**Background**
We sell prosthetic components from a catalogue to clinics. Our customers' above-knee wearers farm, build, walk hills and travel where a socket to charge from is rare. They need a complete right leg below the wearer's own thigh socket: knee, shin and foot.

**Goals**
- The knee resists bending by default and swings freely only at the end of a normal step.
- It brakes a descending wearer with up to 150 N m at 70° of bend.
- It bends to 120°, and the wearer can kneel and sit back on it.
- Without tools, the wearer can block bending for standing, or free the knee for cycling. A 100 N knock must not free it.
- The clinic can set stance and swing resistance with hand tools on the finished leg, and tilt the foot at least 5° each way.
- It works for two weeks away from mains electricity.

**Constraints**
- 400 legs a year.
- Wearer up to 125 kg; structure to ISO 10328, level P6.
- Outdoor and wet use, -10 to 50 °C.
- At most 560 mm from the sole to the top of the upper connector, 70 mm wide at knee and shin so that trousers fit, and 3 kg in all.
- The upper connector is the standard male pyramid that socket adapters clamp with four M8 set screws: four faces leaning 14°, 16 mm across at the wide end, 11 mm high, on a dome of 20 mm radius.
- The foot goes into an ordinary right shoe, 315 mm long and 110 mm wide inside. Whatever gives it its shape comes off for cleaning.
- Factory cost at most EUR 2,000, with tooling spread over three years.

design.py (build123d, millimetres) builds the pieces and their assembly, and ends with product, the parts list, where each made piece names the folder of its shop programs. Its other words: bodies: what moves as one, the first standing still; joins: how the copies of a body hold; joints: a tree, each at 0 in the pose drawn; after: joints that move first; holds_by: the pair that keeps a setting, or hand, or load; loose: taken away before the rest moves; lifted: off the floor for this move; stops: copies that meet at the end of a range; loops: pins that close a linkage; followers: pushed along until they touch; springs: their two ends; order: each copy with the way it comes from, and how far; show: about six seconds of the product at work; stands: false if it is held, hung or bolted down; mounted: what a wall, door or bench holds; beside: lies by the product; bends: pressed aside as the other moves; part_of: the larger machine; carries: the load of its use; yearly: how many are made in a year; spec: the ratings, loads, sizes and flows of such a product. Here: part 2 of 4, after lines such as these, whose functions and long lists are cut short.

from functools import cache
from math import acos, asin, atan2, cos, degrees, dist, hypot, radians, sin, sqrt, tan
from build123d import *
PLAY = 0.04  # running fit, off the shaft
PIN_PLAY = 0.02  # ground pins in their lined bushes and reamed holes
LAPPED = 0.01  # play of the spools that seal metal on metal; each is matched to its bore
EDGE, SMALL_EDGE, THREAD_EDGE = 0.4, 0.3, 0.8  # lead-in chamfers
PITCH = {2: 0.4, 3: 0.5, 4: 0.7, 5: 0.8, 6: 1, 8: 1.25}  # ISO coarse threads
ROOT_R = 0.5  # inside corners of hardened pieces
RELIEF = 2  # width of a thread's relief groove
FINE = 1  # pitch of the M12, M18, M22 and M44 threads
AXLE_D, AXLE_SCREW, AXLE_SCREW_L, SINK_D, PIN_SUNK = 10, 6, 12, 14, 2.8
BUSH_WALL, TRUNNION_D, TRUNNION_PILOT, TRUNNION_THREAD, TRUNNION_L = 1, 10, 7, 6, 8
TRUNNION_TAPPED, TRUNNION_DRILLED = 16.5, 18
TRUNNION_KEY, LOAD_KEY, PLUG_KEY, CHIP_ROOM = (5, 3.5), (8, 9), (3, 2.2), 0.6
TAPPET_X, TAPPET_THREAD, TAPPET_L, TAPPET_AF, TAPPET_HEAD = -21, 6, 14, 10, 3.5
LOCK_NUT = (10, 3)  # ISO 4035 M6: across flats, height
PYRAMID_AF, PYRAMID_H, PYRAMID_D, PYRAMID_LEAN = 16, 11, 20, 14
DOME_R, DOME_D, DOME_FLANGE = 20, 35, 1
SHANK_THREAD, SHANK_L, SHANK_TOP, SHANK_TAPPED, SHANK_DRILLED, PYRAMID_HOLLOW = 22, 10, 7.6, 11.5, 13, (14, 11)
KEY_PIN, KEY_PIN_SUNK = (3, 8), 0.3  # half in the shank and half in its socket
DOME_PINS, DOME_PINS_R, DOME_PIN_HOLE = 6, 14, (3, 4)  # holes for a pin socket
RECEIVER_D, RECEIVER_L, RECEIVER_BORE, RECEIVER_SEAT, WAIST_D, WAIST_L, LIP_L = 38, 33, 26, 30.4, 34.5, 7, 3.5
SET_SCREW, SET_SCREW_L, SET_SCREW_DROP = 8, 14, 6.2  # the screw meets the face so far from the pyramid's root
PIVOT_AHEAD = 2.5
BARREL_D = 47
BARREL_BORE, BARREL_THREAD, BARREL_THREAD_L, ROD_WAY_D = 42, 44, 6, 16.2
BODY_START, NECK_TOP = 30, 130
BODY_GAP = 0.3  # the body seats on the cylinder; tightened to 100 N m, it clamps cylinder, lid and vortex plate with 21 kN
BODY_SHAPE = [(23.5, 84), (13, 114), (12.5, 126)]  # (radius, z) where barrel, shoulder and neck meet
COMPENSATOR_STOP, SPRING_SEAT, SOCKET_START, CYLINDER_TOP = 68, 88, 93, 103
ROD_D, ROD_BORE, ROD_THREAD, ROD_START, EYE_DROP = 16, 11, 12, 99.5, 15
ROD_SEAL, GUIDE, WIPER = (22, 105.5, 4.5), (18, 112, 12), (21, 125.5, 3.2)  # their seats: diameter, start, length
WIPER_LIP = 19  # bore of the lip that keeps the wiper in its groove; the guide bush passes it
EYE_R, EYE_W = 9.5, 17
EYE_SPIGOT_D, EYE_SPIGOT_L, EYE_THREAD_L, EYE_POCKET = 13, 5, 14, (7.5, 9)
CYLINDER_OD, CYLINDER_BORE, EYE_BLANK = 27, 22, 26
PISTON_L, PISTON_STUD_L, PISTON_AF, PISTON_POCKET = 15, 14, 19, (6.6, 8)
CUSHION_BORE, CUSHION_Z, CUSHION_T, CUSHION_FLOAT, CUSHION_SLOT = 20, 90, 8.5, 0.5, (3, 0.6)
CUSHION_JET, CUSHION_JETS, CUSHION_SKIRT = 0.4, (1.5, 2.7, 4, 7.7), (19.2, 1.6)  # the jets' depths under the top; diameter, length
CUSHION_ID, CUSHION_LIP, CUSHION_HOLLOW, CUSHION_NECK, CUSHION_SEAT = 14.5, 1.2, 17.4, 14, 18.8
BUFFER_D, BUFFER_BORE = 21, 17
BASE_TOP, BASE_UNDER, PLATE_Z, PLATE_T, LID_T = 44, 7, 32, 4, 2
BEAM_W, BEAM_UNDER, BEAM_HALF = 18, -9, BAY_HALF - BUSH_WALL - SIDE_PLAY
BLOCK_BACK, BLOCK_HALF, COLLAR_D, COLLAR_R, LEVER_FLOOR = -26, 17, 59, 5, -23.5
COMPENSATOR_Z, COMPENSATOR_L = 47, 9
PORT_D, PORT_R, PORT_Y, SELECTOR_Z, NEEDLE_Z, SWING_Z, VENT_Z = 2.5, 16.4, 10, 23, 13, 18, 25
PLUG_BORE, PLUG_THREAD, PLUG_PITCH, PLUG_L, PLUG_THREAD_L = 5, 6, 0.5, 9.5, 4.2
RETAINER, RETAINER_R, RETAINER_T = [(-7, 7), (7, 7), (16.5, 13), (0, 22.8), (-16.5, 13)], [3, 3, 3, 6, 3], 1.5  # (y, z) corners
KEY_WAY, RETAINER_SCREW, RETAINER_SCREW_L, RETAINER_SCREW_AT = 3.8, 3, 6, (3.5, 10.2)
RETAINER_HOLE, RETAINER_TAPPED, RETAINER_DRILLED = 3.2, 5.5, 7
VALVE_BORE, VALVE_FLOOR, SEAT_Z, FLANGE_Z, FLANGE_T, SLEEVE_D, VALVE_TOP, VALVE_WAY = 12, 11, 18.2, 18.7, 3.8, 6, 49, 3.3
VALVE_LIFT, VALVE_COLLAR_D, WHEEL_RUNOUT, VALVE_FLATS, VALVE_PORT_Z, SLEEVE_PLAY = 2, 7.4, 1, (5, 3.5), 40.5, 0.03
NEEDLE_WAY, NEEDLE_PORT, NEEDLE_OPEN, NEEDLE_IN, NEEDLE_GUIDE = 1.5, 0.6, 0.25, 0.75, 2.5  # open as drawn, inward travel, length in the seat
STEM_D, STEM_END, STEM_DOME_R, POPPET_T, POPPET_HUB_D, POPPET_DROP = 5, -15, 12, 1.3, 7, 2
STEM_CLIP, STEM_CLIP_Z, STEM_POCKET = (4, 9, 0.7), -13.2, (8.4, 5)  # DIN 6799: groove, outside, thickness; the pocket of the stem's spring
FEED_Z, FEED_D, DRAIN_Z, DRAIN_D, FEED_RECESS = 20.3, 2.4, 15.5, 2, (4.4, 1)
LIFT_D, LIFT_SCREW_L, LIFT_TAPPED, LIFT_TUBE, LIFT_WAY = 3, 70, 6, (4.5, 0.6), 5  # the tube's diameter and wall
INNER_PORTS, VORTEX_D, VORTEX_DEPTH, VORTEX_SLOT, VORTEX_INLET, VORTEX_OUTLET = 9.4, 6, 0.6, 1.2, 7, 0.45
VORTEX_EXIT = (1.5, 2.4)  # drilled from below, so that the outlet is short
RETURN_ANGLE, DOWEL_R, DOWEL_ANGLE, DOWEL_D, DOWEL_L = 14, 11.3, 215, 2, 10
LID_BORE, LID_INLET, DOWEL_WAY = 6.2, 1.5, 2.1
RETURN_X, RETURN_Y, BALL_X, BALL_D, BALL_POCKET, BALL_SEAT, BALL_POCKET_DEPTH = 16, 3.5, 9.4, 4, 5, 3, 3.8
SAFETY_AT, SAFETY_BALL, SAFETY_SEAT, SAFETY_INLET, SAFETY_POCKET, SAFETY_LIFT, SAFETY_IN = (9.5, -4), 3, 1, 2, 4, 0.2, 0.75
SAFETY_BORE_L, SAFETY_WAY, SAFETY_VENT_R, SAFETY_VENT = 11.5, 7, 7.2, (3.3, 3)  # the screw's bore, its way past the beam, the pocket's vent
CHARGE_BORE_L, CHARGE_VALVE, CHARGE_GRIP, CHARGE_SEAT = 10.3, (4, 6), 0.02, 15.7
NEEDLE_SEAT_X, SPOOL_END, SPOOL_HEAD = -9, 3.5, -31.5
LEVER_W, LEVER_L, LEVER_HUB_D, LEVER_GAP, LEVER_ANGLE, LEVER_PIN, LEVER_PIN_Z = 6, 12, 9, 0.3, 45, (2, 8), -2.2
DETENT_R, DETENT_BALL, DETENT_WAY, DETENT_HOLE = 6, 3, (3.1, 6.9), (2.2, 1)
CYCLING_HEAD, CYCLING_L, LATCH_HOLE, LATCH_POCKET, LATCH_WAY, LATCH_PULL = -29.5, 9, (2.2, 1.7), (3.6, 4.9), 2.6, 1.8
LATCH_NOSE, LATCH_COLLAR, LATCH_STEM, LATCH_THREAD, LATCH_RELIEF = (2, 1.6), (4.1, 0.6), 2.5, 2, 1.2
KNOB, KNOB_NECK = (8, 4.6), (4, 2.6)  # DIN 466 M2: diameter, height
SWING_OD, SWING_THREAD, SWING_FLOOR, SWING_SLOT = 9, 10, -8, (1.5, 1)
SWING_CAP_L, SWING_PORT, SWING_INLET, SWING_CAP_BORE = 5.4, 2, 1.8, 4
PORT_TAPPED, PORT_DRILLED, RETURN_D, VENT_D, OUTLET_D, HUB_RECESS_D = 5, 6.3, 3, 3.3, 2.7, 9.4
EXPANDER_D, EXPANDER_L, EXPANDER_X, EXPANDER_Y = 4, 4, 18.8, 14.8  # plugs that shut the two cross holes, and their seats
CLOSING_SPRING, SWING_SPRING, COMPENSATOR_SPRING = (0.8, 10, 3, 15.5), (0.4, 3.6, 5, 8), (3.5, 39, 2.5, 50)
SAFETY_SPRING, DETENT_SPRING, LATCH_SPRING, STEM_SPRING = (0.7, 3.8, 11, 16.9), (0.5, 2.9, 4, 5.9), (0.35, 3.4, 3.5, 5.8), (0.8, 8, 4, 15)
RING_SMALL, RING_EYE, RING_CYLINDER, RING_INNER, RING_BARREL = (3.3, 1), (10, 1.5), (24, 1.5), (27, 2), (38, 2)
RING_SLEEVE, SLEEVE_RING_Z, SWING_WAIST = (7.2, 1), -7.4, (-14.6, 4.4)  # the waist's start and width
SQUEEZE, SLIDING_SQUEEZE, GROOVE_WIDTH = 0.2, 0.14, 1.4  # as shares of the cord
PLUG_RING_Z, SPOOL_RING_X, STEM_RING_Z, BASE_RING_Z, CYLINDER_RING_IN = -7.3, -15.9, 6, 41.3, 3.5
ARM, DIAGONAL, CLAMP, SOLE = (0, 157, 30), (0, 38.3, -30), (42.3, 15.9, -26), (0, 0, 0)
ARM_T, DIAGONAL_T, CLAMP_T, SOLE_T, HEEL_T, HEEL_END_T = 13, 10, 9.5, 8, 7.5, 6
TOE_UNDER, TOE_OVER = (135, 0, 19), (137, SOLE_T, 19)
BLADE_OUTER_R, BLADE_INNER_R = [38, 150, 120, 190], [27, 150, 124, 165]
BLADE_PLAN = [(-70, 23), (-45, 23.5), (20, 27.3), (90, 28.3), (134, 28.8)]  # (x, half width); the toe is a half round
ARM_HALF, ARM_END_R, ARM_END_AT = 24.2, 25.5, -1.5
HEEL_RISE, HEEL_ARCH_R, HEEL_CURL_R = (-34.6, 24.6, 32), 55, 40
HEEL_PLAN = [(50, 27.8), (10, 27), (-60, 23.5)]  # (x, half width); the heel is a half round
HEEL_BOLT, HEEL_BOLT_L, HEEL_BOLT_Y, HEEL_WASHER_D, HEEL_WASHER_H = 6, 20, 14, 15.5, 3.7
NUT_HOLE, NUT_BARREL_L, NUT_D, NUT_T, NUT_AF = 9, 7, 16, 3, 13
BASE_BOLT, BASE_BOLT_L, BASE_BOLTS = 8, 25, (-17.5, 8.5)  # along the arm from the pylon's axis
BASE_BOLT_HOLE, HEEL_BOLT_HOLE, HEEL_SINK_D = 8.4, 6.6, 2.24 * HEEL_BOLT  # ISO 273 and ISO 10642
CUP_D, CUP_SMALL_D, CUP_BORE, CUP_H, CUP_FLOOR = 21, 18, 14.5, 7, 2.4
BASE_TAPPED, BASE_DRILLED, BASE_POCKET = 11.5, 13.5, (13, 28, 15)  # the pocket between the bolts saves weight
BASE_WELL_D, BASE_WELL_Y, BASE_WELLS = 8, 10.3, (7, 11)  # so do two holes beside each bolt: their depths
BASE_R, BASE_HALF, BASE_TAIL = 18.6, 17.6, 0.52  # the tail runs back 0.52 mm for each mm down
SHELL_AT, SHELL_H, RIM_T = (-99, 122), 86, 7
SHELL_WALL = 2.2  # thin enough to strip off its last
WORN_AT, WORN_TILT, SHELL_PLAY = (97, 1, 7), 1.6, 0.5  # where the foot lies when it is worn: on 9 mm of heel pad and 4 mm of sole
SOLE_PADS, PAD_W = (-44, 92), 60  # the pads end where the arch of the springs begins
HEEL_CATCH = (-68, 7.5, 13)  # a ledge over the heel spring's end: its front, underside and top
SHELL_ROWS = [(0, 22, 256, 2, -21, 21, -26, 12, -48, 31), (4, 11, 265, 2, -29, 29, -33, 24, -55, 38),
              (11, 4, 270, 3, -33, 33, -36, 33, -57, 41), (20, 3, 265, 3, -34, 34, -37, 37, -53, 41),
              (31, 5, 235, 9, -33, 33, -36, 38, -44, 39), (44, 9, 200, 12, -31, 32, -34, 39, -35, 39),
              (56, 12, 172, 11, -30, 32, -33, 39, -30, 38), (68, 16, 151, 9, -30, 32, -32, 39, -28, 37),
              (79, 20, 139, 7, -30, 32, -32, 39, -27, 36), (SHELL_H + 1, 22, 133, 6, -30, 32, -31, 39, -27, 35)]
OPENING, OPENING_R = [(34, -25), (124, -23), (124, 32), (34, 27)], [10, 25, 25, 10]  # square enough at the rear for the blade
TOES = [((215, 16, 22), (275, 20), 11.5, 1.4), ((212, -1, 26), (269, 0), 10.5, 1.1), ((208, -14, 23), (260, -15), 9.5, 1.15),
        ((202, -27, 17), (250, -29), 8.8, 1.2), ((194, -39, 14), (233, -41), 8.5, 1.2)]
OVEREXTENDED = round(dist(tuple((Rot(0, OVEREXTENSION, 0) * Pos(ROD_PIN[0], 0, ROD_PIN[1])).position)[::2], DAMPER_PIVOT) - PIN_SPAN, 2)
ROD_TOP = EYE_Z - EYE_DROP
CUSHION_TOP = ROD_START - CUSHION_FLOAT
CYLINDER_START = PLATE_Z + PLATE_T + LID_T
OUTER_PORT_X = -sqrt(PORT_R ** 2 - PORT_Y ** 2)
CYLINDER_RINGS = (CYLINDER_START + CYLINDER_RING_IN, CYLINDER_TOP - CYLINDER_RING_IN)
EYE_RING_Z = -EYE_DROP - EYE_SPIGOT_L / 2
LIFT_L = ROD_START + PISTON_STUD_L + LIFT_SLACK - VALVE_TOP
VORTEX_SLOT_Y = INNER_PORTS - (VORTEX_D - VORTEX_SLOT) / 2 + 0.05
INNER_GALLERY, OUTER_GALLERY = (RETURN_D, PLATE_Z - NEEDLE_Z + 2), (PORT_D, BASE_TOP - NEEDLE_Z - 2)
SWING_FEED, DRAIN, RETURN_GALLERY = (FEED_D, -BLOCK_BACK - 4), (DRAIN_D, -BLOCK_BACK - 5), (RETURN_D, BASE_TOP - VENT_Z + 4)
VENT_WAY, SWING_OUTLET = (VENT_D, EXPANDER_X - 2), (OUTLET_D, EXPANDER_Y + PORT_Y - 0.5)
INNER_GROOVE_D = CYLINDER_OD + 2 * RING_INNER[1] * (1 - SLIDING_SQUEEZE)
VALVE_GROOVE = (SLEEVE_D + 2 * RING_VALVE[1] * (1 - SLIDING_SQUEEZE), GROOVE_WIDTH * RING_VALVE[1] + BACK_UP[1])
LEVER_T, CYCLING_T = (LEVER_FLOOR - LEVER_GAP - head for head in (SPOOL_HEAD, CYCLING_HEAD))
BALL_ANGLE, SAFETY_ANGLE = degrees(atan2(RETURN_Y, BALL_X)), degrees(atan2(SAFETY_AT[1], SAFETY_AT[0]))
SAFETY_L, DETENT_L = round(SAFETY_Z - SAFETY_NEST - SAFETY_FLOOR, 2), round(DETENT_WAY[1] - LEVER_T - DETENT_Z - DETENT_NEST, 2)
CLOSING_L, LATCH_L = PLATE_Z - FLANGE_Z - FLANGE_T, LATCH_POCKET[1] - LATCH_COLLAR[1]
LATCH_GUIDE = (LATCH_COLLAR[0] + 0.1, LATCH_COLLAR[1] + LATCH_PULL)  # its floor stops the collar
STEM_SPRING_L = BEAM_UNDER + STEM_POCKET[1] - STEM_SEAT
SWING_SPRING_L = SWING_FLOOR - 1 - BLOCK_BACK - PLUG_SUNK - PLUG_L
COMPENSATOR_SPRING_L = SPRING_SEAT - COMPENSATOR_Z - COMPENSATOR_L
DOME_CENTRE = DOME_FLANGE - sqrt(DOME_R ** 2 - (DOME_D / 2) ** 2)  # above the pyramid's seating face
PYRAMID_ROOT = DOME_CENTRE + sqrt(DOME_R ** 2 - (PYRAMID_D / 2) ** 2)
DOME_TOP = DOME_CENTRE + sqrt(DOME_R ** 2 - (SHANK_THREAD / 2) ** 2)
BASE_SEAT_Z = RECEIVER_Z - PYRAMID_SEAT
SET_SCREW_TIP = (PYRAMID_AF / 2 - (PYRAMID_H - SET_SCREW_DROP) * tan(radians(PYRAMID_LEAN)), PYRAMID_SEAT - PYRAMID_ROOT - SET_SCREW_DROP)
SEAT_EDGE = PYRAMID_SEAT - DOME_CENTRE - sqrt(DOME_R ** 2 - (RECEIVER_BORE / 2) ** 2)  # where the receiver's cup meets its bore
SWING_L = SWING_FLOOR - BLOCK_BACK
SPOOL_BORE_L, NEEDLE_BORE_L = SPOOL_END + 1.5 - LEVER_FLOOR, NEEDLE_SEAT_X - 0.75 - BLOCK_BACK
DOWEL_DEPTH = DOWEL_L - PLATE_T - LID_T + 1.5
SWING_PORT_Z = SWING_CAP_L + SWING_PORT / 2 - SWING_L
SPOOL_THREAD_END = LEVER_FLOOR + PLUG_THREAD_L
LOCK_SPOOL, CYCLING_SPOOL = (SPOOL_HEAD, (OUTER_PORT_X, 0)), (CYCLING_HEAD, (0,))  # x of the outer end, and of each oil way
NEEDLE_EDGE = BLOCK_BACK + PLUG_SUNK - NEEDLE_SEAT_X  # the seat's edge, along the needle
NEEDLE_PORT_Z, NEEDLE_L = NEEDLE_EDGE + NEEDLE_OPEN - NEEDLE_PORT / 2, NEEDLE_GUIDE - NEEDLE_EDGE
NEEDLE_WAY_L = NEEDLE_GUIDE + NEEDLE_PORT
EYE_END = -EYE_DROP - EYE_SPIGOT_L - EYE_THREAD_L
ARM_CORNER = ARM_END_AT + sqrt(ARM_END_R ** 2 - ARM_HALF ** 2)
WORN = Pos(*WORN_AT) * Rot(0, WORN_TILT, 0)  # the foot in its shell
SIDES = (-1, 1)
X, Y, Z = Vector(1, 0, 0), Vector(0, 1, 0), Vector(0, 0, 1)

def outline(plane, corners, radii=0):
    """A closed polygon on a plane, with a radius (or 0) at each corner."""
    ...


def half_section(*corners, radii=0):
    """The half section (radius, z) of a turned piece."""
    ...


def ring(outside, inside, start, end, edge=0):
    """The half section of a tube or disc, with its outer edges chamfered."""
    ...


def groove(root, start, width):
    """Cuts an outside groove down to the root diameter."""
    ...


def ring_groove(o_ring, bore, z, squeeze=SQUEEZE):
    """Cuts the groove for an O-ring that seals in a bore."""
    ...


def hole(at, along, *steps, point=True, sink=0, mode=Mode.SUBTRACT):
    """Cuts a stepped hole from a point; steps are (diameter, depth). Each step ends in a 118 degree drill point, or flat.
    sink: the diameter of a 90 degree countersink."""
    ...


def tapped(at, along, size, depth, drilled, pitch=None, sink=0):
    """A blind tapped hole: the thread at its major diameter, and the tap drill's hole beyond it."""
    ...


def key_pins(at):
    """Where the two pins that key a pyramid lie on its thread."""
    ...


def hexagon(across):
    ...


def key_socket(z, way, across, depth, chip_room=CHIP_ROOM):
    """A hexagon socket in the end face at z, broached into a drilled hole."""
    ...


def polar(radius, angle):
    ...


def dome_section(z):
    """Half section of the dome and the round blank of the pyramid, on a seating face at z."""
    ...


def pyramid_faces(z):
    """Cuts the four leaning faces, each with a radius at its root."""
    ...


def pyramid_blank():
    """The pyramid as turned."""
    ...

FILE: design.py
def make_pyramid():
    """Two grooves along its threaded shank take the pins that set its faces square to the knee."""
    with BuildPart() as pyramid:
        add(pyramid_blank())
        pyramid_faces(0)
        for pin in key_pins((0, 0, -SHANK_L)):
            hole(pin, Z, (KEY_PIN[0], SHANK_L + PYRAMID_ROOT + 1), point=False)
    return pyramid.part


def dome_pins():
    """Where the pin socket's holes enter the dome."""
    return [(*polar(DOME_PINS_R, 360 * k / DOME_PINS), DOME_CENTRE + sqrt(DOME_R ** 2 - DOME_PINS_R ** 2)) for k in range(DOME_PINS)]


def make_dome():
    """A jam nut on the pyramid's shank: its whole underside seats on the knee, and its crown carries the receiver."""
    bore = SHANK_THREAD / 2
    with BuildPart() as dome:
        with BuildSketch(Plane.XZ):
            with BuildLine():
                crown = RadiusArc((DOME_D / 2, DOME_FLANGE), (bore, DOME_TOP), -DOME_R)
                Polyline(crown @ 1, (bore, EDGE), (bore + EDGE, 0), (DOME_D / 2, 0), crown @ 0)
            make_face()
        revolve()
        d, depth = DOME_PIN_HOLE
        for x, y, z in dome_pins():
            hole((x, y, DOME_TOP), -Z, (d, DOME_TOP - z + depth), point=False)
    return dome.part


def set_screw_places():
    """Where the eight set screws touch the pyramids, in the receiver; z points out along each screw."""
    tip = Pos(SET_SCREW_TIP[0], 0, SET_SCREW_TIP[1]) * Rot(0, 90 - PYRAMID_LEAN, 0)
    return [Rot(flip, 0, 0) * Rot(0, 0, 90 * quarter) * tip for flip in (0, 180) for quarter in range(4)]


def make_double_receiver():
    end, r, bore = RECEIVER_L / 2, RECEIVER_D / 2, RECEIVER_BORE / 2
    with BuildPart() as receiver:
        with BuildSketch(Plane.XZ):
            with BuildLine():
                cup = RadiusArc((bore, SEAT_EDGE), (RECEIVER_SEAT / 2, end), -DOME_R)
                Polyline(cup @ 1, (r - 2, end), (r - 0.5, end - 1.5), (r - 0.5, end - LIP_L + 0.5), (r, end - LIP_L), (r, WAIST_L / 2),
                         (WAIST_D / 2, WAIST_L / 4), (WAIST_D / 2, 0), (bore, 0), cup @ 0)
            make_face()
            mirror(about=Plane.XZ)
        revolve()
        for place in set_screw_places():
            way = Plane(place).z_dir
            hole(place.position + 16 * way, -way, (SET_SCREW, 14), point=False)
    return receiver.part


# ---- Foot
def shifted(line, by):
    """The line moved by so much to its upper side."""
    x, z, slope = line
    return x - by * sin(radians(slope)), z + by * cos(radians(slope)), slope


def along(line, distance):
    x, z, slope = line
    return x + distance * cos(radians(slope)), z + distance * sin(radians(slope))


def meetings(*lines):
    """The corners at which each line meets the next."""
    corners = []
    for a, b in zip(lines, lines[1:]):
        across = (b[0] - a[0]) * sin(radians(b[2])) - (b[1] - a[1]) * cos(radians(b[2]))
        corners.append(along(a, across / sin(radians(b[2] - a[2]))))
    return corners


def on_line(line):
    """The plane that holds a line: x along it, z out of its upper side."""
    return Plane(Pos(line[0], 0, line[1]) * Rot(0, -line[2], 0))


def blade_faces():
    """Corners of the blade's outer and inner face, each from the top arm to the toe."""
    outer = [ARM, DIAGONAL, CLAMP, SOLE, TOE_UNDER]
    inner = [*(shifted(line, by) for line, by in zip(outer, (-ARM_T, DIAGONAL_T, CLAMP_T, SOLE_T))), TOE_OVER]
    return [[along(face[0], 35), *meetings(*face), along(face[-1], 40)] for face in (outer, inner)]


def spring_plan(rows, less=0):
    """A spring seen from above: rows of (x, half width), and a half round beyond the last."""
    edge = [(x, half - less) for x, half in rows]
    way = 1 if rows[-1][0] > rows[0][0] else -1
    edge[0] = (edge[0][0] + way * less, edge[0][1])
    with BuildSketch() as plan:
        with BuildLine():
            x, half = edge[-1]
            FilletPolyline(*edge, radius=300)
            ThreePointArc((x, half), (x + way * half, 0), (x, -half))
            FilletPolyline(*[(x, -half) for x, half in edge], radius=300)
            Line(edge[0], (edge[0][0], -edge[0][1]))
        make_face()
    return plan.sketch


@cache
def blade_blank():
    outer, inner = blade_faces()
    with BuildPart() as blade:
        extrude(outline(Plane.XZ, outer + inner[::-1], [0, *BLADE_OUTER_R, 0, 0, *BLADE_INNER_R[::-1], 0]), 32, both=True)
        extrude(Pos(0, 0, -5) * spring_plan(BLADE_PLAN), 200, Z, mode=Mode.INTERSECT)
        # the top arm stays narrow and ends in a round
        with BuildSketch(on_line(shifted(ARM, 3))):
            with Locations((-10, 0)):
                Rectangle(120, 80)
            with BuildLine():
                sides = Polyline((ARM_CORNER, ARM_HALF), (-70, ARM_HALF - 0.75), (-70, 0.75 - ARM_HALF), (ARM_CORNER, -ARM_HALF))
                ThreePointArc(sides @ 0, (ARM_END_AT + ARM_END_R, 0), sides @ 1)
            make_face(mode=Mode.SUBTRACT)
        extrude(amount=-45, mode=Mode.SUBTRACT)
    return blade.part


def make_blade():
    with BuildPart() as blade:
        add(blade_blank())
        with Locations(on_line(ARM)):
            with Locations(*[(x, 0) for x in BASE_BOLTS]):
                Hole(BASE_BOLT_HOLE / 2, ARM_T + 1)
        with Locations(on_line(shifted(CLAMP, CLAMP_T))):
            with Locations(*[(0, side * HEEL_BOLT_Y) for side in SIDES]):
                Hole(HEEL_BOLT_HOLE / 2, CLAMP_T + 1)
    return blade.part


def heel_faces():
    """Corners of the heel spring's upper and lower face, from the front to the heel."""
    faces = [(CLAMP, HEEL_RISE, shifted(SOLE, HEEL_END_T)), (shifted(CLAMP, -HEEL_T), shifted(HEEL_RISE, -HEEL_T), SOLE)]
    return [[along(face[0], 20), *meetings(*face), along(face[-1], -95)] for face in faces]


@cache
def heel_blank():
    upper, lower = heel_faces()
    radii = [0, HEEL_ARCH_R, HEEL_CURL_R, 0, 0, HEEL_CURL_R + HEEL_END_T, HEEL_ARCH_R - HEEL_T, 0]
    with BuildPart() as heel:
        loft([Pos(0, 0, -2) * spring_plan(HEEL_PLAN), Pos(0, 0, 38) * spring_plan(HEEL_PLAN, 1)])  # edges with draft
        extrude(outline(Plane.XZ, upper + lower[::-1], radii), 32, both=True, mode=Mode.INTERSECT)
    return heel.part


def make_heel_spring():
    with BuildPart() as heel:
        add(heel_blank())
        with Locations(on_line(CLAMP)):
            with Locations(*[(0, side * HEEL_BOLT_Y) for side in SIDES]):
                Hole(NUT_HOLE / 2, HEEL_T + 1)
    return heel.part


def base_pocket():
    width, length, _ = BASE_POCKET
    with BuildSketch() as pocket:
        with Locations((sum(BASE_BOLTS) / 2, 0)):
            SlotOverall(length, width, rotation=90)
    return pocket.sketch


def make_foot_pyramid_base():
    """Origin on the pylon's axis, in the dome's seating plane."""
    arm, depth = (ARM[0], ARM[1] - BASE_SEAT_Z, ARM[2]), 42
    with BuildPart() as base:
        for z, tail in ((0, 0.5), (-depth, depth * BASE_TAIL)):
            with BuildSketch(Plane.XY.offset(z)):
                with Locations((-tail / 2, 0)):
                    SlotCenterToCenter(tail, 2 * BASE_R)
        loft()
        Box(100, 2 * BASE_HALF, 100, mode=Mode.INTERSECT)
        extrude(outline(Plane.XZ, [along(arm, 30), (26, 5), (-34, 5), (-34, along(arm, -34 / cos(radians(ARM[2])))[1])]), 30, both=True, mode=Mode.INTERSECT)
        revolve(dome_section(0))
        pyramid_faces(0)
        seat = on_line(arm)
        for x, well in zip(BASE_BOLTS, BASE_WELLS):
            for side in SIDES:
                hole(seat.from_local_coords((x, side * BASE_WELL_Y, 0)), seat.z_dir, (BASE_WELL_D, well), point=False)
            hole(seat.from_local_coords((x, 0, 0)), seat.z_dir, (BASE_BOLT, BASE_TAPPED), (BASE_BOLT - PITCH[BASE_BOLT], BASE_DRILLED), point=False)
        extrude(seat * base_pocket(), BASE_POCKET[2], seat.z_dir, mode=Mode.SUBTRACT)
    return base.part


def shell_points(z, heel, front, front_y, heel_out, heel_in, waist_out, waist_in, ball_out, ball_in):
    """The shell's outline at one height, from the heel round the outer side."""
    stations = [(0, 0), (0.035, 0.58 * heel_out), (0.14, heel_out), (0.45, waist_out), (0.78, ball_out), (0.94, 0.64 * ball_out + 0.36 * front_y),
                (1, front_y), (0.94, 0.72 * ball_in + 0.28 * front_y), (0.78, ball_in), (0.45, waist_in), (0.14, heel_in), (0.035, 0.58 * heel_in)]
    return [Vector(heel + share * (front - heel), y, z) for share, y in stations]


def shell_loft(wall=0):
    """The shell's outside, or its inside behind an even wall."""
    spacing = [0, 1, 2.1, 4.6, 7.2, 8.9, 10.2, 11.4, 12.8, 15.4, 17.9, 19, 20]
    rows, sections = [shell_points(*row) for row in SHELL_ROWS], []
    for k, row in enumerate(rows):
        rising = [b - a for a, b in zip(rows[k - 1], rows[k + 1])] if 0 < k < len(rows) - 1 else [Z] * len(row)
        inward = [up.cross(after - before).normalized() for up, before, after in zip(rising, row[-1:] + row, row[1:] + row)]
        points = [point + wall * (way if k else way + Z) for point, way in zip(row, inward)]
        sections.append(Wire([Edge.make_spline(points, periodic=True, parameters=spacing)]))
    return Solid.make_loft(sections)


def toe(root, tip, radius, flatness):
    """A toe with its nail."""
    length = hypot(tip[0] - root[0], tip[1] - root[1], radius + 0.5 - root[2])
    with BuildPart() as digit:
        with BuildSketch():
            with BuildLine():
                end = CenterArc((0, 0), radius, 0, 100)
                Polyline(end @ 0, (-length, 0), (-length, radius + 0.5))
                Spline((-length, radius + 0.5), (-1.8 * radius, radius + 0.3), end @ 1, tangents=[(1, 0), -(end % 1)])
            make_face()
        revolve(axis=Axis.X)
        with BuildSketch(Plane(Pos(0.12 * radius, 0, radius - 1.3) * Rot(0, 12, 0))):
            Ellipse(0.55 * radius, 0.45 * radius)
        extrude(amount=4, mode=Mode.SUBTRACT)
    centre = Vector(*tip, radius + 0.5)
    way = (centre - Vector(root)).normalized()
    return Plane(centre, way, way.cross(Z.cross(way))).location * scale(digit.part, (1, flatness, 1), about=(0, 0, 0), mode=Mode.PRIVATE)


@cache
def shell_skin():
    with BuildPart() as skin:
        add(shell_loft())
        for sizes in TOES:
            add(toe(*sizes))
        split(bisect_by=Plane.XY.offset(SHELL_H), keep=Keep.BOTTOM)
    return skin.part


@cache
def shell_room():
    """The hollow for the springs: pads under heel and ball, a pocket under a ledge for the heel, and the ankle opening."""
    catch, under, over = HEEL_CATCH
    with BuildPart() as room:
        add(shell_loft(SHELL_WALL))
        split(bisect_by=Plane.XY.offset(SHELL_H - RIM_T), keep=Keep.BOTTOM)
        with Locations(WORN * Pos(catch, 0, over)):
            Box(40, 100, 40, align=(Align.MAX, Align.CENTER, Align.MAX), mode=Mode.SUBTRACT)
        with Locations(WORN * Pos(HEEL_PLAN[-1][0], 0, under)):
            Cylinder(HEEL_PLAN[-1][1] + SHELL_PLAY, under + 1, align=(Align.CENTER, Align.CENTER, Align.MAX))
        for x, end in zip(SOLE_PADS, (Align.MAX, Align.MIN)):
            with Locations(WORN * Pos(x, 0, 0)):
                Box(100, PAD_W, 20, align=(end, Align.CENTER, Align.MAX), mode=Mode.SUBTRACT)
        extrude(outline(Plane.XY.offset(SHELL_H - RIM_T - 3), OPENING, OPENING_R), 45, Z)
    return room.part


def make_foot_shell():
    with BuildPart() as shell:
        add(shell_skin())
        add(shell_room(), mode=Mode.SUBTRACT)
    return shell.part


def make_cup_washer():
    with BuildPart() as cup:
        revolve(half_section((0, 0), (CUP_D / 2, 0), (CUP_D / 2, 1.5), (CUP_SMALL_D / 2, CUP_H), (0, CUP_H), radii=[0, 0, 0, 0.8, 0]))
        hole((0, 0, CUP_H), -Z, (CUP_BORE, CUP_H - CUP_FLOOR), (BASE_BOLT_HOLE, CUP_H), point=False)
    return cup.part


def make_heel_washer():
    with BuildPart() as washer:
        revolve(half_section((0, 0), (HEEL_WASHER_D / 2, 0), (HEEL_WASHER_D / 2, 1.2), (7.1, HEEL_WASHER_H), (0, HEEL_WASHER_H), radii=[0, 0, 2, 0, 0]))
        hole((0, 0, HEEL_WASHER_H), -Z, (HEEL_BOLT_HOLE, 5), point=False, sink=HEEL_SINK_D)
    return washer.part


def make_heel_nut():
    """A flanged sleeve nut: its thread lies inside the heel spring, so that it stays clear of the floor."""
    with BuildPart() as nut:
        revolve(ring(NUT_D, 0, 0, NUT_T, EDGE))
        barrel = (NUT_HOLE - 0.1) / 2
        revolve(half_section((0, 0), (barrel, 0), (barrel, EDGE - NUT_BARREL_L), (barrel - EDGE, -NUT_BARREL_L), (0, -NUT_BARREL_L)))
        Box(30, NUT_AF, 30, mode=Mode.INTERSECT)
        Hole(HEEL_BOLT / 2)
    return nut.part


# ---- Damper
def make_damper_body():
    (barrel, shoulder), waist, (neck, lip) = BODY_SHAPE
    bore, socket, relief = BARREL_BORE / 2, CYLINDER_OD / 2, BODY_START + BARREL_THREAD_L + RELIEF
    with BuildPart() as body:
        revolve(half_section((0, BODY_START + BODY_GAP), (barrel, BODY_START + BODY_GAP), (barrel, shoulder), waist, (neck, lip), (neck, NECK_TOP - 1),
                             (neck - 1, NECK_TOP), (0, NECK_TOP), radii=[0, 0, 50, 36]))
        # thread, accumulator with its stop, spring seat and the cylinder's socket
        revolve(half_section((0, BODY_START), (BARREL_THREAD / 2, BODY_START), (BARREL_THREAD / 2, relief), (bore + FINE / 2, relief), (bore, relief + 1),
                             (bore, COMPENSATOR_STOP), (bore - 1, COMPENSATOR_STOP), (bore - 1, SPRING_SEAT), (16.5, SPRING_SEAT),
                             (socket + 0.6, SOCKET_START - 1), (socket, SOCKET_START + 1), (socket, CYLINDER_TOP), (0, CYLINDER_TOP)), mode=Mode.SUBTRACT)
        revolve(ring(BARREL_THREAD + 0.3, 0, relief - RELIEF, relief), mode=Mode.SUBTRACT)
        # wiper, guide bush and rod seal
        hole((0, 0, NECK_TOP), -Z, (WIPER_LIP, NECK_TOP - WIPER[1] + 0.4), (GUIDE[0], NECK_TOP - GUIDE[1]), (ROD_WAY_D, 30), point=False, sink=WIPER_LIP + 2 * EDGE)
        for d, start, length in (WIPER, ROD_SEAL):
            revolve(ring(d, 0, start, start + length), mode=Mode.SUBTRACT)
    return body.part

def make_inner_cylinder():
    """The bore steps down to the cushion bore by a cone, which is the knee's extension stop; the buffer sits in the mouth."""
    r, bore, cushion = (CYLINDER_OD - PLAY) / 2, CYLINDER_BORE / 2, CUSHION_BORE / 2
    with BuildPart() as cylinder:
        revolve(half_section((bore + EDGE, CYLINDER_START), (r - 0.5, CYLINDER_START), (r, CYLINDER_START + 0.5), (r, CYLINDER_TOP - 0.5), (r - 0.5, CYLINDER_TOP),
                             (BUFFER_D / 2, CYLINDER_TOP), (BUFFER_D / 2, CUSHION_TOP), (cushion, CUSHION_TOP), (cushion, CUSHION_Z), (bore, CUSHION_Z + cushion - bore),
                             (bore, CYLINDER_START + EDGE)))
        for z in CYLINDER_RINGS:
            ring_groove(RING_CYLINDER, CYLINDER_OD, z)
    return cylinder.part


def make_compensator():
    middle, cord = COMPENSATOR_L / 2, RING_INNER[1]
    with BuildPart() as compensator:
        revolve(ring(BARREL_BORE - 0.2, CYLINDER_OD + 0.2, 0, COMPENSATOR_L, EDGE))
        ring_groove(RING_BARREL, BARREL_BORE, middle, SLIDING_SQUEEZE)
        revolve(ring(INNER_GROOVE_D, 0, middle - GROOVE_WIDTH * cord / 2, middle + GROOVE_WIDTH * cord / 2), mode=Mode.SUBTRACT)
    return compensator.part


def make_piston_rod():
    """Both its threads are tightened with the rod in a split soft clamp."""
    r, bore = (ROD_D - PLAY) / 2, ROD_BORE / 2
    with BuildPart() as rod:
        revolve(half_section((bore, ROD_START), (r - 0.2, ROD_START), (r, ROD_START + 0.2), (r, ROD_TOP - 0.6), (r - 0.6, ROD_TOP), (bore, ROD_TOP)))
        hole((0, 0, ROD_START), Z, (ROD_THREAD, PISTON_STUD_L + 1.5), point=False)
        hole((0, 0, ROD_TOP), -Z, (EYE_SPIGOT_D, EYE_SPIGOT_L + 0.5), (ROD_THREAD, EYE_SPIGOT_L + EYE_THREAD_L + 1.5), point=False, sink=EYE_SPIGOT_D + 2 * EDGE)
    return rod.part


def make_piston():
    """Guides the rod and carries the cushion ring; its cone ends overextension. The two flats take a spanner and let the oil pass. Origin at the rod's end."""
    r, seat, neck, stud = (CYLINDER_BORE - 1.5 * PLAY) / 2, CUSHION_SEAT / 2, CUSHION_NECK / 2, ROD_THREAD / 2
    apex, ledge = CUSHION_Z + CUSHION_BORE / 2 - OVEREXTENDED - ROD_START, -CUSHION_FLOAT - CUSHION_T
    with BuildPart() as piston:
        revolve(half_section((0, -PISTON_L), (r - EDGE, -PISTON_L), (r, EDGE - PISTON_L), (r, apex - r), (seat, apex - seat), (seat, ledge), (neck, ledge), (neck, 0),
                             (stud, 0), (stud, PISTON_STUD_L - 0.7), (stud - 0.7, PISTON_STUD_L), (0, PISTON_STUD_L)))
        groove(ROD_THREAD - 1.6, 0, RELIEF)
        Box(40, PISTON_AF, 40, mode=Mode.INTERSECT)
        hole((0, 0, -PISTON_L), Z, PISTON_POCKET, (LIFT_WAY, PISTON_L + PISTON_STUD_L), point=False)
    return piston.part


def cushion_jets():
    """Where each jet enters the cushion ring, and the way it points; they go round in quarter turns."""
    ways = [Vector(*polar(1, 45 + 90 * k)) for k in range(len(CUSHION_JETS))]
    return [(way * CUSHION_BORE / 2 - depth * Z, -way) for way, depth in zip(ways, CUSHION_JETS)]


def make_cushion_ring():
    """In extension the oil presses it onto the piston, enters by the slot and leaves by the jets. In flexion it lifts, and oil passes under it."""
    (width, depth), (skirt, skirt_l) = CUSHION_SLOT, CUSHION_SKIRT
    r, bore, waist = (CUSHION_BORE - PLAY) / 2, CUSHION_ID / 2, skirt_l - CUSHION_T
    with BuildPart() as cushion:
        revolve(half_section((bore, -CUSHION_T), (skirt / 2, -CUSHION_T), (skirt / 2, waist - 0.2), (r, waist + SMALL_EDGE), (r, -SMALL_EDGE), (r - SMALL_EDGE, 0), (bore, 0)))
        hole((0, 0, -CUSHION_T), Z, (CUSHION_HOLLOW, CUSHION_T - CUSHION_LIP), point=False)
        Box(width, 2 * CUSHION_BORE, 2 * depth, mode=Mode.SUBTRACT)
        for at, way in cushion_jets():
            hole(at, way, (CUSHION_JET, 2), point=False)
    return cushion.part


def make_extension_buffer():
    with BuildPart() as buffer:
        revolve(ring(BUFFER_D, BUFFER_BORE, 0, CYLINDER_TOP - CUSHION_TOP))
    return buffer.part


def make_lifting_tube():
    """A screw clamps it between the upper valve and a washer, so its length alone sets the slack over the piston."""
    d, wall = LIFT_TUBE
    with BuildPart() as tube:
        revolve(ring(d, d - 2 * wall, 0, LIFT_L))
    return tube.part


@cache
def eye_blank():
    """The rod eye as turned, with its sealed spigot, its thread and a pocket for the lifting screw's head."""
    r, stud, spigot, end = (EYE_SPIGOT_D - 2 * PLAY) / 2, ROD_THREAD / 2, -EYE_DROP - EYE_SPIGOT_L, EYE_END
    with BuildPart() as blank:
        revolve(half_section((0, EYE_R + 1), (EYE_BLANK / 2, EYE_R + 1), (EYE_BLANK / 2, -5), (ROD_D / 2 + 0.2, -EYE_DROP), (r, -EYE_DROP),
                             (r, spigot + r - stud), (stud, spigot), (stud, end + 0.7), (stud - 0.7, end), (0, end)))
        groove(ROD_THREAD - 1.6, spigot - RELIEF, RELIEF)
        ring_groove(RING_EYE, EYE_SPIGOT_D, EYE_RING_Z)
        hole((0, 0, end), Z, EYE_POCKET, sink=EYE_POCKET[0] + 2)
    return blank.part


def make_rod_eye():
    """Origin at the eye's centre."""
    with BuildPart() as eye:
        with BuildSketch(Plane.XZ):
            with BuildLine():
                crown = CenterArc((0, 0), EYE_R, -6, 192)
                Polyline(crown @ 1, (-ROD_D / 2, -EYE_DROP), (ROD_D / 2, -EYE_DROP), crown @ 0)
            make_face()
        extrude(amount=EYE_W / 2, both=True)
        revolve(ring(ROD_D, 0, EYE_END - 1, -EYE_DROP))
        add(eye_blank(), mode=Mode.INTERSECT)
        for side in SIDES:
            bush = AXLE_D + 2 * BUSH_WALL
            hole((0, side * EYE_W / 2, 0), -side * Y, (bush, EYE_W / 2), point=False, sink=bush + 2 * EDGE)
    return eye.part


def lever_frames():
    """For the cycling lever and the lock lever: (y, z) of its spool, the middle of its swing as an angle from y, and the hole that holds it."""
    return [((-PORT_Y, SELECTOR_Z), 90, LATCH_HOLE), ((PORT_Y, SELECTOR_Z), 0, DETENT_HOLE)]


def lever_recess(at, middle):
    """The sector in which a lever swings; its walls are the lever's stops."""
    apex, reach = -LEVER_W / 2 / sin(radians(LEVER_ANGLE)), LEVER_L + LEVER_W / 2
    return Plane.YZ.offset(LEVER_FLOOR) * Pos(*at) * Rot(0, 0, middle) * outline(Plane.XY, [(apex, 0), (apex + reach, -reach), (apex + reach, reach)])


def detent_holes(at, middle):
    """Where a lever's ball or pin drops in, at both ends of its swing."""
    return [(LEVER_FLOOR, at[0] + y, at[1] + z) for y, z in (polar(DETENT_R, middle + way * LEVER_ANGLE) for way in SIDES)]


def retainer_screws():
    return [(BLOCK_BACK, side * RETAINER_SCREW_AT[0], RETAINER_SCREW_AT[1]) for side in SIDES]


def plug_port(at, along, depth):
    """An M6 x 0.5 port that leads into a reamed bore for an O-ring."""
    hole(at, along, (PLUG_THREAD - PLUG_PITCH, PORT_DRILLED), (PLUG_BORE, depth))
    hole(at, along, (PLUG_THREAD, PORT_TAPPED), point=False)


def cross_hole(seat, along, way):
    """An oil way that is drilled from outside, behind the seat of an expander plug."""
    hole(seat, along, way)
    hole(seat, -along, (EXPANDER_D, 2 * EXPANDER_L), point=False)


def base_plan():
    """The valve base from above: the barrel's round, drawn out to a flat face for the adjusters, with flats that pass between the trunnion bushes."""
    corner = hypot(BLOCK_BACK, BLOCK_HALF)
    tangent = degrees(atan2(BLOCK_HALF, BLOCK_BACK)) - 90 + degrees(asin(BARREL_D / 2 / corner))
    with BuildSketch() as plan:
        with BuildLine():
            front = ThreePointArc(polar(BARREL_D / 2, -tangent), (BARREL_D / 2, 0), polar(BARREL_D / 2, tangent))
            Polyline(front @ 1, (BLOCK_BACK, BLOCK_HALF), (BLOCK_BACK, -BLOCK_HALF), front @ 0)
        make_face()
        Rectangle(COLLAR_D, 2 * BEAM_HALF, mode=Mode.INTERSECT)
    return plan.sketch


@cache
def base_blank():
    """The valve base as turned."""
    land, collar, thread = BARREL_BORE / 2 - 0.05, COLLAR_D / 2, BARREL_THREAD / 2
    with BuildPart() as blank:
        revolve(half_section((0, BEAM_UNDER), (BARREL_D / 2 + 0.5, BEAM_UNDER), (BARREL_D / 2 + 0.5, BASE_UNDER), (collar, BASE_UNDER), (collar, BODY_START), (thread, BODY_START),
                             (thread, BODY_START + BARREL_THREAD_L), (land, BODY_START + BARREL_THREAD_L + 1), (land, BASE_TOP - EDGE), (land - EDGE, BASE_TOP), (0, BASE_TOP),
                             radii=[0, 0, 0, COLLAR_R, COLLAR_R]))
        groove(BARREL_THREAD - 1.6, BODY_START, RELIEF)
        ring_groove(RING_BARREL, BARREL_BORE, BASE_RING_Z)
        hole((0, 0, BASE_TOP), -Z, (CYLINDER_OD, BASE_TOP - PLATE_Z), (VALVE_BORE, BASE_TOP - VALVE_FLOOR), (STEM_D, BASE_TOP - BEAM_UNDER), point=False, sink=CYLINDER_OD + 2 * EDGE)
        hole((0, 0, PLATE_Z), -Z, (VALVE_BORE, 2), point=False, sink=VALVE_BORE + 2 * SMALL_EDGE)
        hole((0, 0, VALVE_FLOOR), -Z, (STEM_D, 2), point=False, sink=STEM_D + 2 * EDGE)
    return blank.part


def make_valve_base():
    with BuildPart() as base:
        add(base_blank())
        extrude(base_plan(), 50, both=True, mode=Mode.INTERSECT)
        with BuildSketch(Plane.XY.offset(BASE_UNDER)):  # a beam for the trunnions is left underneath
            Rectangle(70, 70)
            with Locations((PIVOT_AHEAD, 0)):
                Rectangle(BEAM_W, 2 * BEAM_HALF, mode=Mode.SUBTRACT)
        extrude(amount=-20, mode=Mode.SUBTRACT)
        for side in SIDES:
            at, y = (PIVOT_AHEAD, side * BEAM_HALF, 0), side * PORT_Y
            tapped(at, -side * Y, TRUNNION_THREAD, TRUNNION_TAPPED, TRUNNION_DRILLED)
            hole(at, -side * Y, (TRUNNION_D, TRUNNION_PILOT), point=False)
            # selector above, needle or fill plug below; one gallery comes from the cylinder, one goes to the accumulator
            hole((BLOCK_BACK, y, SELECTOR_Z), X, (HUB_RECESS_D, LEVER_FLOOR - BLOCK_BACK), point=False)
            plug_port((LEVER_FLOOR, y, SELECTOR_Z), X, SPOOL_BORE_L)
            plug_port((BLOCK_BACK, y, NEEDLE_Z), X, NEEDLE_BORE_L)
            hole((BLOCK_BACK, y, NEEDLE_Z), X, (PORT_D, -BLOCK_BACK))
            hole((0, y, PLATE_Z), -Z, INNER_GALLERY)
            hole((OUTER_PORT_X, y, BASE_TOP), -Z, OUTER_GALLERY)
        for spool, middle, catch in lever_frames():
            extrude(lever_recess(spool, middle), 5, -X, mode=Mode.SUBTRACT)
            for at in detent_holes(spool, middle):
                hole(at, X, catch)
        for at in retainer_screws():
            tapped(at, X, RETAINER_SCREW, RETAINER_TAPPED, RETAINER_DRILLED)
        # swing regulator: the main valve's flange uncovers its feed, the room under the poppet always drains into it,
        # and its outlet joins the gallery under the lock cock; the same cross hole brings the cycling oil there, so the lock shuts that too
        swing = (BLOCK_BACK, 0, SWING_Z)
        hole(swing, X, (SWING_THREAD - PLUG_PITCH, PORT_DRILLED))
        hole(swing, X, (SWING_THREAD, PORT_TAPPED), (SWING_OD, SWING_L), (FEED_RECESS[0], SWING_L + FEED_RECESS[1]), point=False)
        hole((BLOCK_BACK, 0, FEED_Z), X, SWING_FEED)
        hole((BLOCK_BACK, 0, DRAIN_Z), X, DRAIN)
        cross_hole((OUTER_PORT_X, EXPANDER_Y, SWING_Z), -Y, SWING_OUTLET)
        # return way with the check ball's seat; it also vents the room above the main valve's flange and the safety valve's pocket
        hole((RETURN_X, RETURN_Y, BASE_TOP), -Z, RETURN_GALLERY)
        cross_hole((EXPANDER_X, RETURN_Y, VENT_Z), -X, VENT_WAY)
        hole((BALL_X, RETURN_Y, PLATE_Z), -Z, (BALL_POCKET, BALL_POCKET_DEPTH), (BALL_SEAT, PLATE_Z - VENT_Z))
        hole((*polar(SAFETY_VENT_R, SAFETY_ANGLE), PLATE_Z), -Z, SAFETY_VENT, point=False)
        # from below: the safety valve's pocket and screw, the charge port and the pocket of the stem's spring
        safety, charge = (*SAFETY_AT, BASE_UNDER), (RETURN_X, RETURN_Y, BASE_UNDER)
        hole(safety, -Z, (SAFETY_WAY, BASE_UNDER - BEAM_UNDER), point=False)
        plug_port(safety, Z, SAFETY_BORE_L)
        hole(safety, Z, (SAFETY_POCKET, PLATE_Z - BASE_UNDER), point=False)
        plug_port(charge, Z, CHARGE_BORE_L)
        hole(charge, Z, (CHARGE_VALVE[0], CHARGE_SEAT), (CHARGE_VALVE[0] - 0.2, VENT_Z - BASE_UNDER), point=False)
        hole((0, 0, BEAM_UNDER), Z, STEM_POCKET, point=False)
        hole((*polar(DOWEL_R, DOWEL_ANGLE), PLATE_Z), -Z, (DOWEL_D, DOWEL_DEPTH))
    return base.part


def valve_disc(thickness, bore):
    """Vortex plate and lid lie on the base, clocked by a dowel; both let the return and the cycling oil through."""
    with BuildPart() as disc:
        revolve(ring(CYLINDER_OD - 2 * PLAY, bore, 0, thickness, SMALL_EDGE))
        with Locations(*[polar(INNER_PORTS, BALL_ANGLE + side * RETURN_ANGLE) for side in SIDES]):
            Hole(RETURN_D / 2)
        with Locations((0, -INNER_PORTS)):
            Hole(PORT_D / 2)
        with Locations(polar(DOWEL_R, DOWEL_ANGLE)):
            Hole(DOWEL_WAY / 2)
    return disc.part


def vortex_chamber():
    """A flat round chamber, entered at a tangent."""
    with BuildSketch(Plane.XY.offset(PLATE_T)) as chamber:
        with Locations((0, INNER_PORTS)):
            Circle(VORTEX_D / 2)
        with Locations((-VORTEX_INLET / 2, VORTEX_SLOT_Y)):
            SlotCenterToCenter(VORTEX_INLET, VORTEX_SLOT)
    return chamber.sketch


def make_vortex_plate():
    """It centres on the upper valve's sleeve, which an O-ring on a back-up ring seals. The safety ball seats on its underside."""
    with BuildPart() as plate:
        add(valve_disc(PLATE_T, SLEEVE_D))
        hole((0, 0, PLATE_T), -Z, VALVE_GROOVE, point=False)
        extrude(vortex_chamber(), -VORTEX_DEPTH, mode=Mode.SUBTRACT)
        hole((0, INNER_PORTS, 0), Z, VORTEX_EXIT, (VORTEX_OUTLET, PLATE_T))
        with Locations(SAFETY_AT):
            Hole(SAFETY_SEAT / 2)
    return plate.part


def make_vortex_lid():
    with BuildPart() as lid:
        add(valve_disc(LID_T, LID_BORE))
        with Locations((-VORTEX_INLET, VORTEX_SLOT_Y)):
            Hole(LID_INLET / 2)
        with Locations(SAFETY_AT):
            Hole(SAFETY_INLET / 2)
    return lid.part


def make_upper_valve_body(stock=0):
    """A hollow sleeve with a sealing lip. Its flange covers the swing feed with a sharp edge. Oil that passes the opened lip has no other way out,
    so the least flow lifts the valve until the feed opens, and holds it there until flexion ends. The flats at its top take a spanner. stock: left for grinding."""
    lip, hub, collar, shoulder, (across, flats) = VALVE_WAY / 2 + 0.85, VALVE_COLLAR_D / 2, PLATE_Z - VALVE_LIFT, FLANGE_Z + FLANGE_T, VALVE_FLATS
    with BuildPart() as valve:
        revolve(ring(SLEEVE_D - SLEEVE_PLAY + 2 * stock, 0, FLANGE_Z + 1, VALVE_TOP, SMALL_EDGE + stock))
        groove(SLEEVE_D - 0.4, collar, WHEEL_RUNOUT)
        revolve(half_section((0, collar), (hub, collar), (hub, shoulder), (hub + 1, shoulder), (hub + 1, shoulder - 1), (0, shoulder - 1), radii=[0, 0, ROOT_R]))
        rim, edge = (VALVE_BORE - LAPPED) / 2 + stock, SMALL_EDGE + stock
        revolve(half_section((0, FLANGE_Z), (rim, FLANGE_Z), (rim, shoulder - edge), (rim - edge, shoulder), (0, shoulder)))
        revolve(ring(2 * lip, 0, SEAT_Z - stock, FLANGE_Z))
        hole((0, 0, SEAT_Z - stock), Z, (VALVE_WAY, VALVE_PORT_Z + 1 - SEAT_Z + stock))
        tapped((0, 0, VALVE_TOP), -Z, LIFT_D, LIFT_TAPPED, VALVE_TOP - VALVE_PORT_Z)
        hole((0, -SLEEVE_D, VALVE_PORT_Z), Y, (PORT_D, 2 * SLEEVE_D), point=False)
        with Locations(*[(0, side * (across + SLEEVE_D) / 2, VALVE_TOP) for side in SIDES]):
            Box(2 * SLEEVE_D, SLEEVE_D, 2 * flats, mode=Mode.SUBTRACT)
    return valve.part


def make_lower_valve_body(stock=0):
    """A flat poppet as wide as the flange, so that no oil is trapped when both sink together; what weeps past the lip runs off round its rim.
    Its sealed stem has a domed end, and a groove for the clip of its spring. stock: left for grinding."""
    r, hub, head, under, top = (STEM_D - PLAY) / 2 + stock, POPPET_HUB_D / 2, (VALVE_BORE - PLAY) / 2 + stock, VALVE_FLOOR + POPPET_DROP, SEAT_Z + stock
    with BuildPart() as valve:
        with BuildSketch(Plane.XZ) as section:
            with BuildLine():
                dome = CenterArc((0, STEM_END + STEM_DOME_R), STEM_DOME_R, -90, degrees(asin(r / STEM_DOME_R)))
                Polyline(dome @ 1, (r, under), (hub, under), (hub, SEAT_Z - POPPET_T), (head, SEAT_Z - POPPET_T), (head, top), (0, top), dome @ 0)
            make_face()
            fillet(section.vertices().sort_by_distance((hub, SEAT_Z - POPPET_T, 0))[0], ROOT_R)
        revolve()
        groove(STEM_D - 0.4, under - WHEEL_RUNOUT, WHEEL_RUNOUT)
        ring_groove(RING_SMALL, STEM_D, STEM_RING_Z, SLIDING_SQUEEZE)
        groove(STEM_CLIP[0], STEM_CLIP_Z, STEM_CLIP[2] + 0.05)
    return valve.part


def plug_corners(thread_length, land, thread=PLUG_THREAD):
    """Half section of a fine-threaded plug from its outer end (z = 0) to the start of its land."""
    r = thread / 2
    return [(0, 0), (r - 0.5, 0), (r, -0.5), (r, r - land - thread_length), (land, -thread_length)]


def make_port_screw():
    """Serves as swing adjuster, safety adjuster, fill plug and charge plug."""
    land = (PLUG_BORE - PLAY) / 2
    with BuildPart() as screw:
        revolve(half_section(*plug_corners(PLUG_THREAD_L, land), (land, 0.3 - PLUG_L), (land - 0.3, -PLUG_L), (0, -PLUG_L)))
        ring_groove(RING_SMALL, PLUG_BORE, PLUG_RING_Z)
        key_socket(0, -1, *PLUG_KEY)
    return screw.part


def make_stance_needle():
    land, pin = (PLUG_BORE - PLAY) / 2, (PORT_D - PIN_PLAY) / 2
    with BuildPart() as needle:
        revolve(half_section(*plug_corners(PLUG_THREAD_L, land), (land, 0.3 - PLUG_L), (land - 0.3, -PLUG_L), (1.5, -PLUG_L), (1.5, NEEDLE_EDGE + 2),
                             (pin, NEEDLE_EDGE + 1.5), (pin, 0.2 - NEEDLE_L), (pin - 0.2, -NEEDLE_L), (0, -NEEDLE_L)))
        ring_groove(RING_SMALL, PLUG_BORE, PLUG_RING_Z)
        key_socket(0, -1, *PLUG_KEY)
        hole((0, 0, -NEEDLE_L), Z, (NEEDLE_WAY, NEEDLE_WAY_L))
        hole((0, 0, NEEDLE_PORT_Z), X, (NEEDLE_PORT, PORT_D), point=False)
    return needle.part


def cock(head, ways, stock=0):
    """A quarter-turn spool across both galleries of its side. Origin at its outer end; the lever points along x, 45 degrees from the oil ways.
    stock: left for grinding."""
    land, end, spigot = (PLUG_BORE - LAPPED) / 2 + stock, head - SPOOL_END, LEVER_FLOOR - LEVER_GAP - head
    with BuildPart() as spool:
        revolve(half_section(*plug_corners(SPOOL_THREAD_END - head, land), (land, end + SMALL_EDGE + stock), (land - SMALL_EDGE - stock, end), (0, end)))
        ring_groove(RING_SMALL, PLUG_BORE, head - SPOOL_RING_X)
        way = Vector(*polar(1, LEVER_ANGLE))
        for x in ways:
            hole((head - x) * Z - 4 * way, way, (PORT_D, 8), point=False)
        groove(PLUG_BORE - PLAY, -spigot, spigot)  # for the lever
        hole((0, -4, LEVER_PIN_Z), Y, (LEVER_PIN[0], 8), point=False)
    return spool.part


def make_selector_spool():
    """The lock cock: it shuts the stance way, and the one gallery by which stance, swing and cycling oil reach the accumulator."""
    return cock(*LOCK_SPOOL)


def make_cycling_spool():
    """It opens the bypass, and always blocks the outer gallery of its side."""
    return cock(*CYCLING_SPOOL)


def paddle(length, thickness, *pocket):
    """A lever that is pinned to its spool, with a pocket for its catch. Origin at the spool's outer end."""
    with BuildPart() as lever:
        with BuildSketch():
            Circle(LEVER_HUB_D / 2)
            with Locations(((length - LEVER_W / 2) / 2, 0)):
                SlotCenterToCenter(length - LEVER_W / 2, LEVER_W)
        extrude(amount=-thickness)
        Hole(PLUG_BORE / 2)
        hole((DETENT_R, 0, -thickness), Z, *pocket, point=False)
        hole((0, -LEVER_HUB_D, LEVER_PIN_Z), Y, (LEVER_PIN[0], 2 * LEVER_HUB_D), point=False)
    return lever.part


def make_selector_lever():
    """The lock's lever; a sprung ball under it clicks into the base at both ends."""
    return paddle(LEVER_L, LEVER_T, DETENT_WAY)


def make_cycling_lever():
    return paddle(CYCLING_L, CYCLING_T, LATCH_GUIDE, LATCH_POCKET, (LATCH_WAY, CYCLING_T))


def make_latch_pin():
    """Its nose stands in a hole of the base until the knob is pulled. Origin under its collar."""
    (nose, nose_l), (collar, collar_t), stem, r, end = LATCH_NOSE, LATCH_COLLAR, LATCH_STEM / 2, LATCH_THREAD / 2, CYCLING_T + KNOB[1]
    with BuildPart() as pin:
        revolve(half_section((0, -nose_l), (nose / 2 - 0.2, -nose_l), (nose / 2, 0.2 - nose_l), (nose / 2, 0), (collar / 2, 0), (collar / 2, collar_t), (stem, collar_t),
                             (stem, CYCLING_T), (r, CYCLING_T), (r, end - 0.25), (r - 0.25, end), (0, end)))
        groove(LATCH_THREAD - 0.5, CYCLING_T, LATCH_RELIEF)
    return pin.part


def retainer_holes():
    """(y, z, diameter): the key reaches the needle and the swing adjuster, but not the fill plug."""
    return [(PORT_Y, NEEDLE_Z, KEY_WAY), (0, SWING_Z, KEY_WAY), *((y, z, RETAINER_HOLE) for _, y, z in retainer_screws())]


def make_retaining_plate():
    """Keeps both adjusters captive and covers the fill plug. Its x and y are the valve base's y and z."""
    with BuildPart() as plate:
        extrude(outline(Plane.XY, RETAINER, RETAINER_R), RETAINER_T, Z)
        for x, y, d in retainer_holes():
            with Locations((x, y)):
                Hole(d / 2)
    return plate.part


def make_swing_sleeve():
    """Screwed down onto the floor of its bore. Origin at its slotted outer end."""
    land, (slot, slot_depth) = (SWING_OD - PLAY) / 2, SWING_SLOT
    with BuildPart() as sleeve:
        revolve(half_section(*plug_corners(PLUG_THREAD_L, land, SWING_THREAD), (land, EDGE - SWING_L), (land - EDGE, -SWING_L), (0, -SWING_L)))
        groove(SWING_OD - 1.6, *SWING_WAIST)
        ring_groove(RING_SLEEVE, SWING_OD, SLEEVE_RING_Z)
        plug_port((0, 0, 0), -Z, SWING_L + 1)
        hole((0, 0, SWING_PORT_Z), X, (SWING_PORT, SWING_OD), point=False)
        Box(2 * SWING_THREAD, slot, 2 * slot_depth, mode=Mode.SUBTRACT)
    return sleeve.part


def make_swing_cap():
    """The pressure drop at its inlet pushes its skirt across the sleeve's port."""
    with BuildPart() as cap:
        revolve(ring(PLUG_BORE - PLAY, 0, 0, SWING_CAP_L))
        hole((0, 0, SWING_CAP_L), -Z, (SWING_CAP_BORE, SWING_CAP_L - 1), (SWING_INLET, SWING_CAP_L), point=False)
    return cap.part


def coil(spring, length):
    wire, outside, _, _ = spring
    with BuildPart() as tube:
        revolve(ring(outside, outside - 2 * wire, 0, length))
    return tube.part


def make_closing_spring():
    return coil(CLOSING_SPRING, CLOSING_L)


def make_swing_spring():
    return coil(SWING_SPRING, SWING_SPRING_L)


def make_compensator_spring():
    return coil(COMPENSATOR_SPRING, COMPENSATOR_SPRING_L)


def make_safety_spring():
    return coil(SAFETY_SPRING, SAFETY_L)


def make_detent_spring():
    return coil(DETENT_SPRING, DETENT_L)


def make_latch_spring():
    return coil(LATCH_SPRING, LATCH_L)


def make_stem_spring():
    return coil(STEM_SPRING, STEM_SPRING_L)


# ---- Bought parts
KEY = {3: 2, 4: 2.5, 5: 3, 6: 4, 8: 5}


def make_countersunk_screw(d, length):
    """ISO 10642"""
    with BuildPart() as screw:
        revolve(half_section((0, 0), (1.12 * d, 0), (d / 2, -0.62 * d), (d / 2, 0.1 * d - length), (0.4 * d, -length), (0, -length)))
        key_socket(0, -1, KEY[d], 0.44 * d, 0)
    return screw.part


def make_button_screw(d, length):
    """ISO 7380"""
    r, height = {3: 2.85, 4: 3.8, 5: 4.75, 8: 7}[d], 0.55 * d
    with BuildPart() as screw:
        with BuildSketch(Plane.XZ):
            with BuildLine():
                dome = RadiusArc((r, 0.15 * height), (0.42 * r, height), -1.1 * r)
                Polyline(dome @ 1, (0, height), (0, -length), (0.4 * d, -length), (d / 2, 0.1 * d - length), (d / 2, 0), (r, 0), dome @ 0)
            make_face()
        revolve()
        key_socket(height, -1, KEY[d], 0.6 * height, 0)
    return screw.part


def make_set_screw(d, length):
    """ISO 4026"""
    with BuildPart() as screw:
        revolve(half_section((0, 0), (d / 2, 0), (d / 2, 0.075 * d - length), (0.425 * d, -length), (0, -length)))
        key_socket(0, -1, d / 2, 0.5 * d, 0)
    return screw.part


def make_lifting_screw():
    """ISO 4762 M3"""
    with BuildPart() as screw:
        revolve(ring(5.5, 0, 0, LIFT_D))
        revolve(ring(LIFT_D, 0, -LIFT_SCREW_L, 0))
        key_socket(LIFT_D, -1, 2.5, 1.6, 0)
    return screw.part


def make_lock_nut():
    """ISO 4035"""
    across, height = LOCK_NUT
    with BuildPart() as nut:
        extrude(hexagon(across), height, Z)
        revolve(ring(across + 1.6, TAPPET_THREAD, 0, height, 0.6), mode=Mode.INTERSECT)
    return nut.part
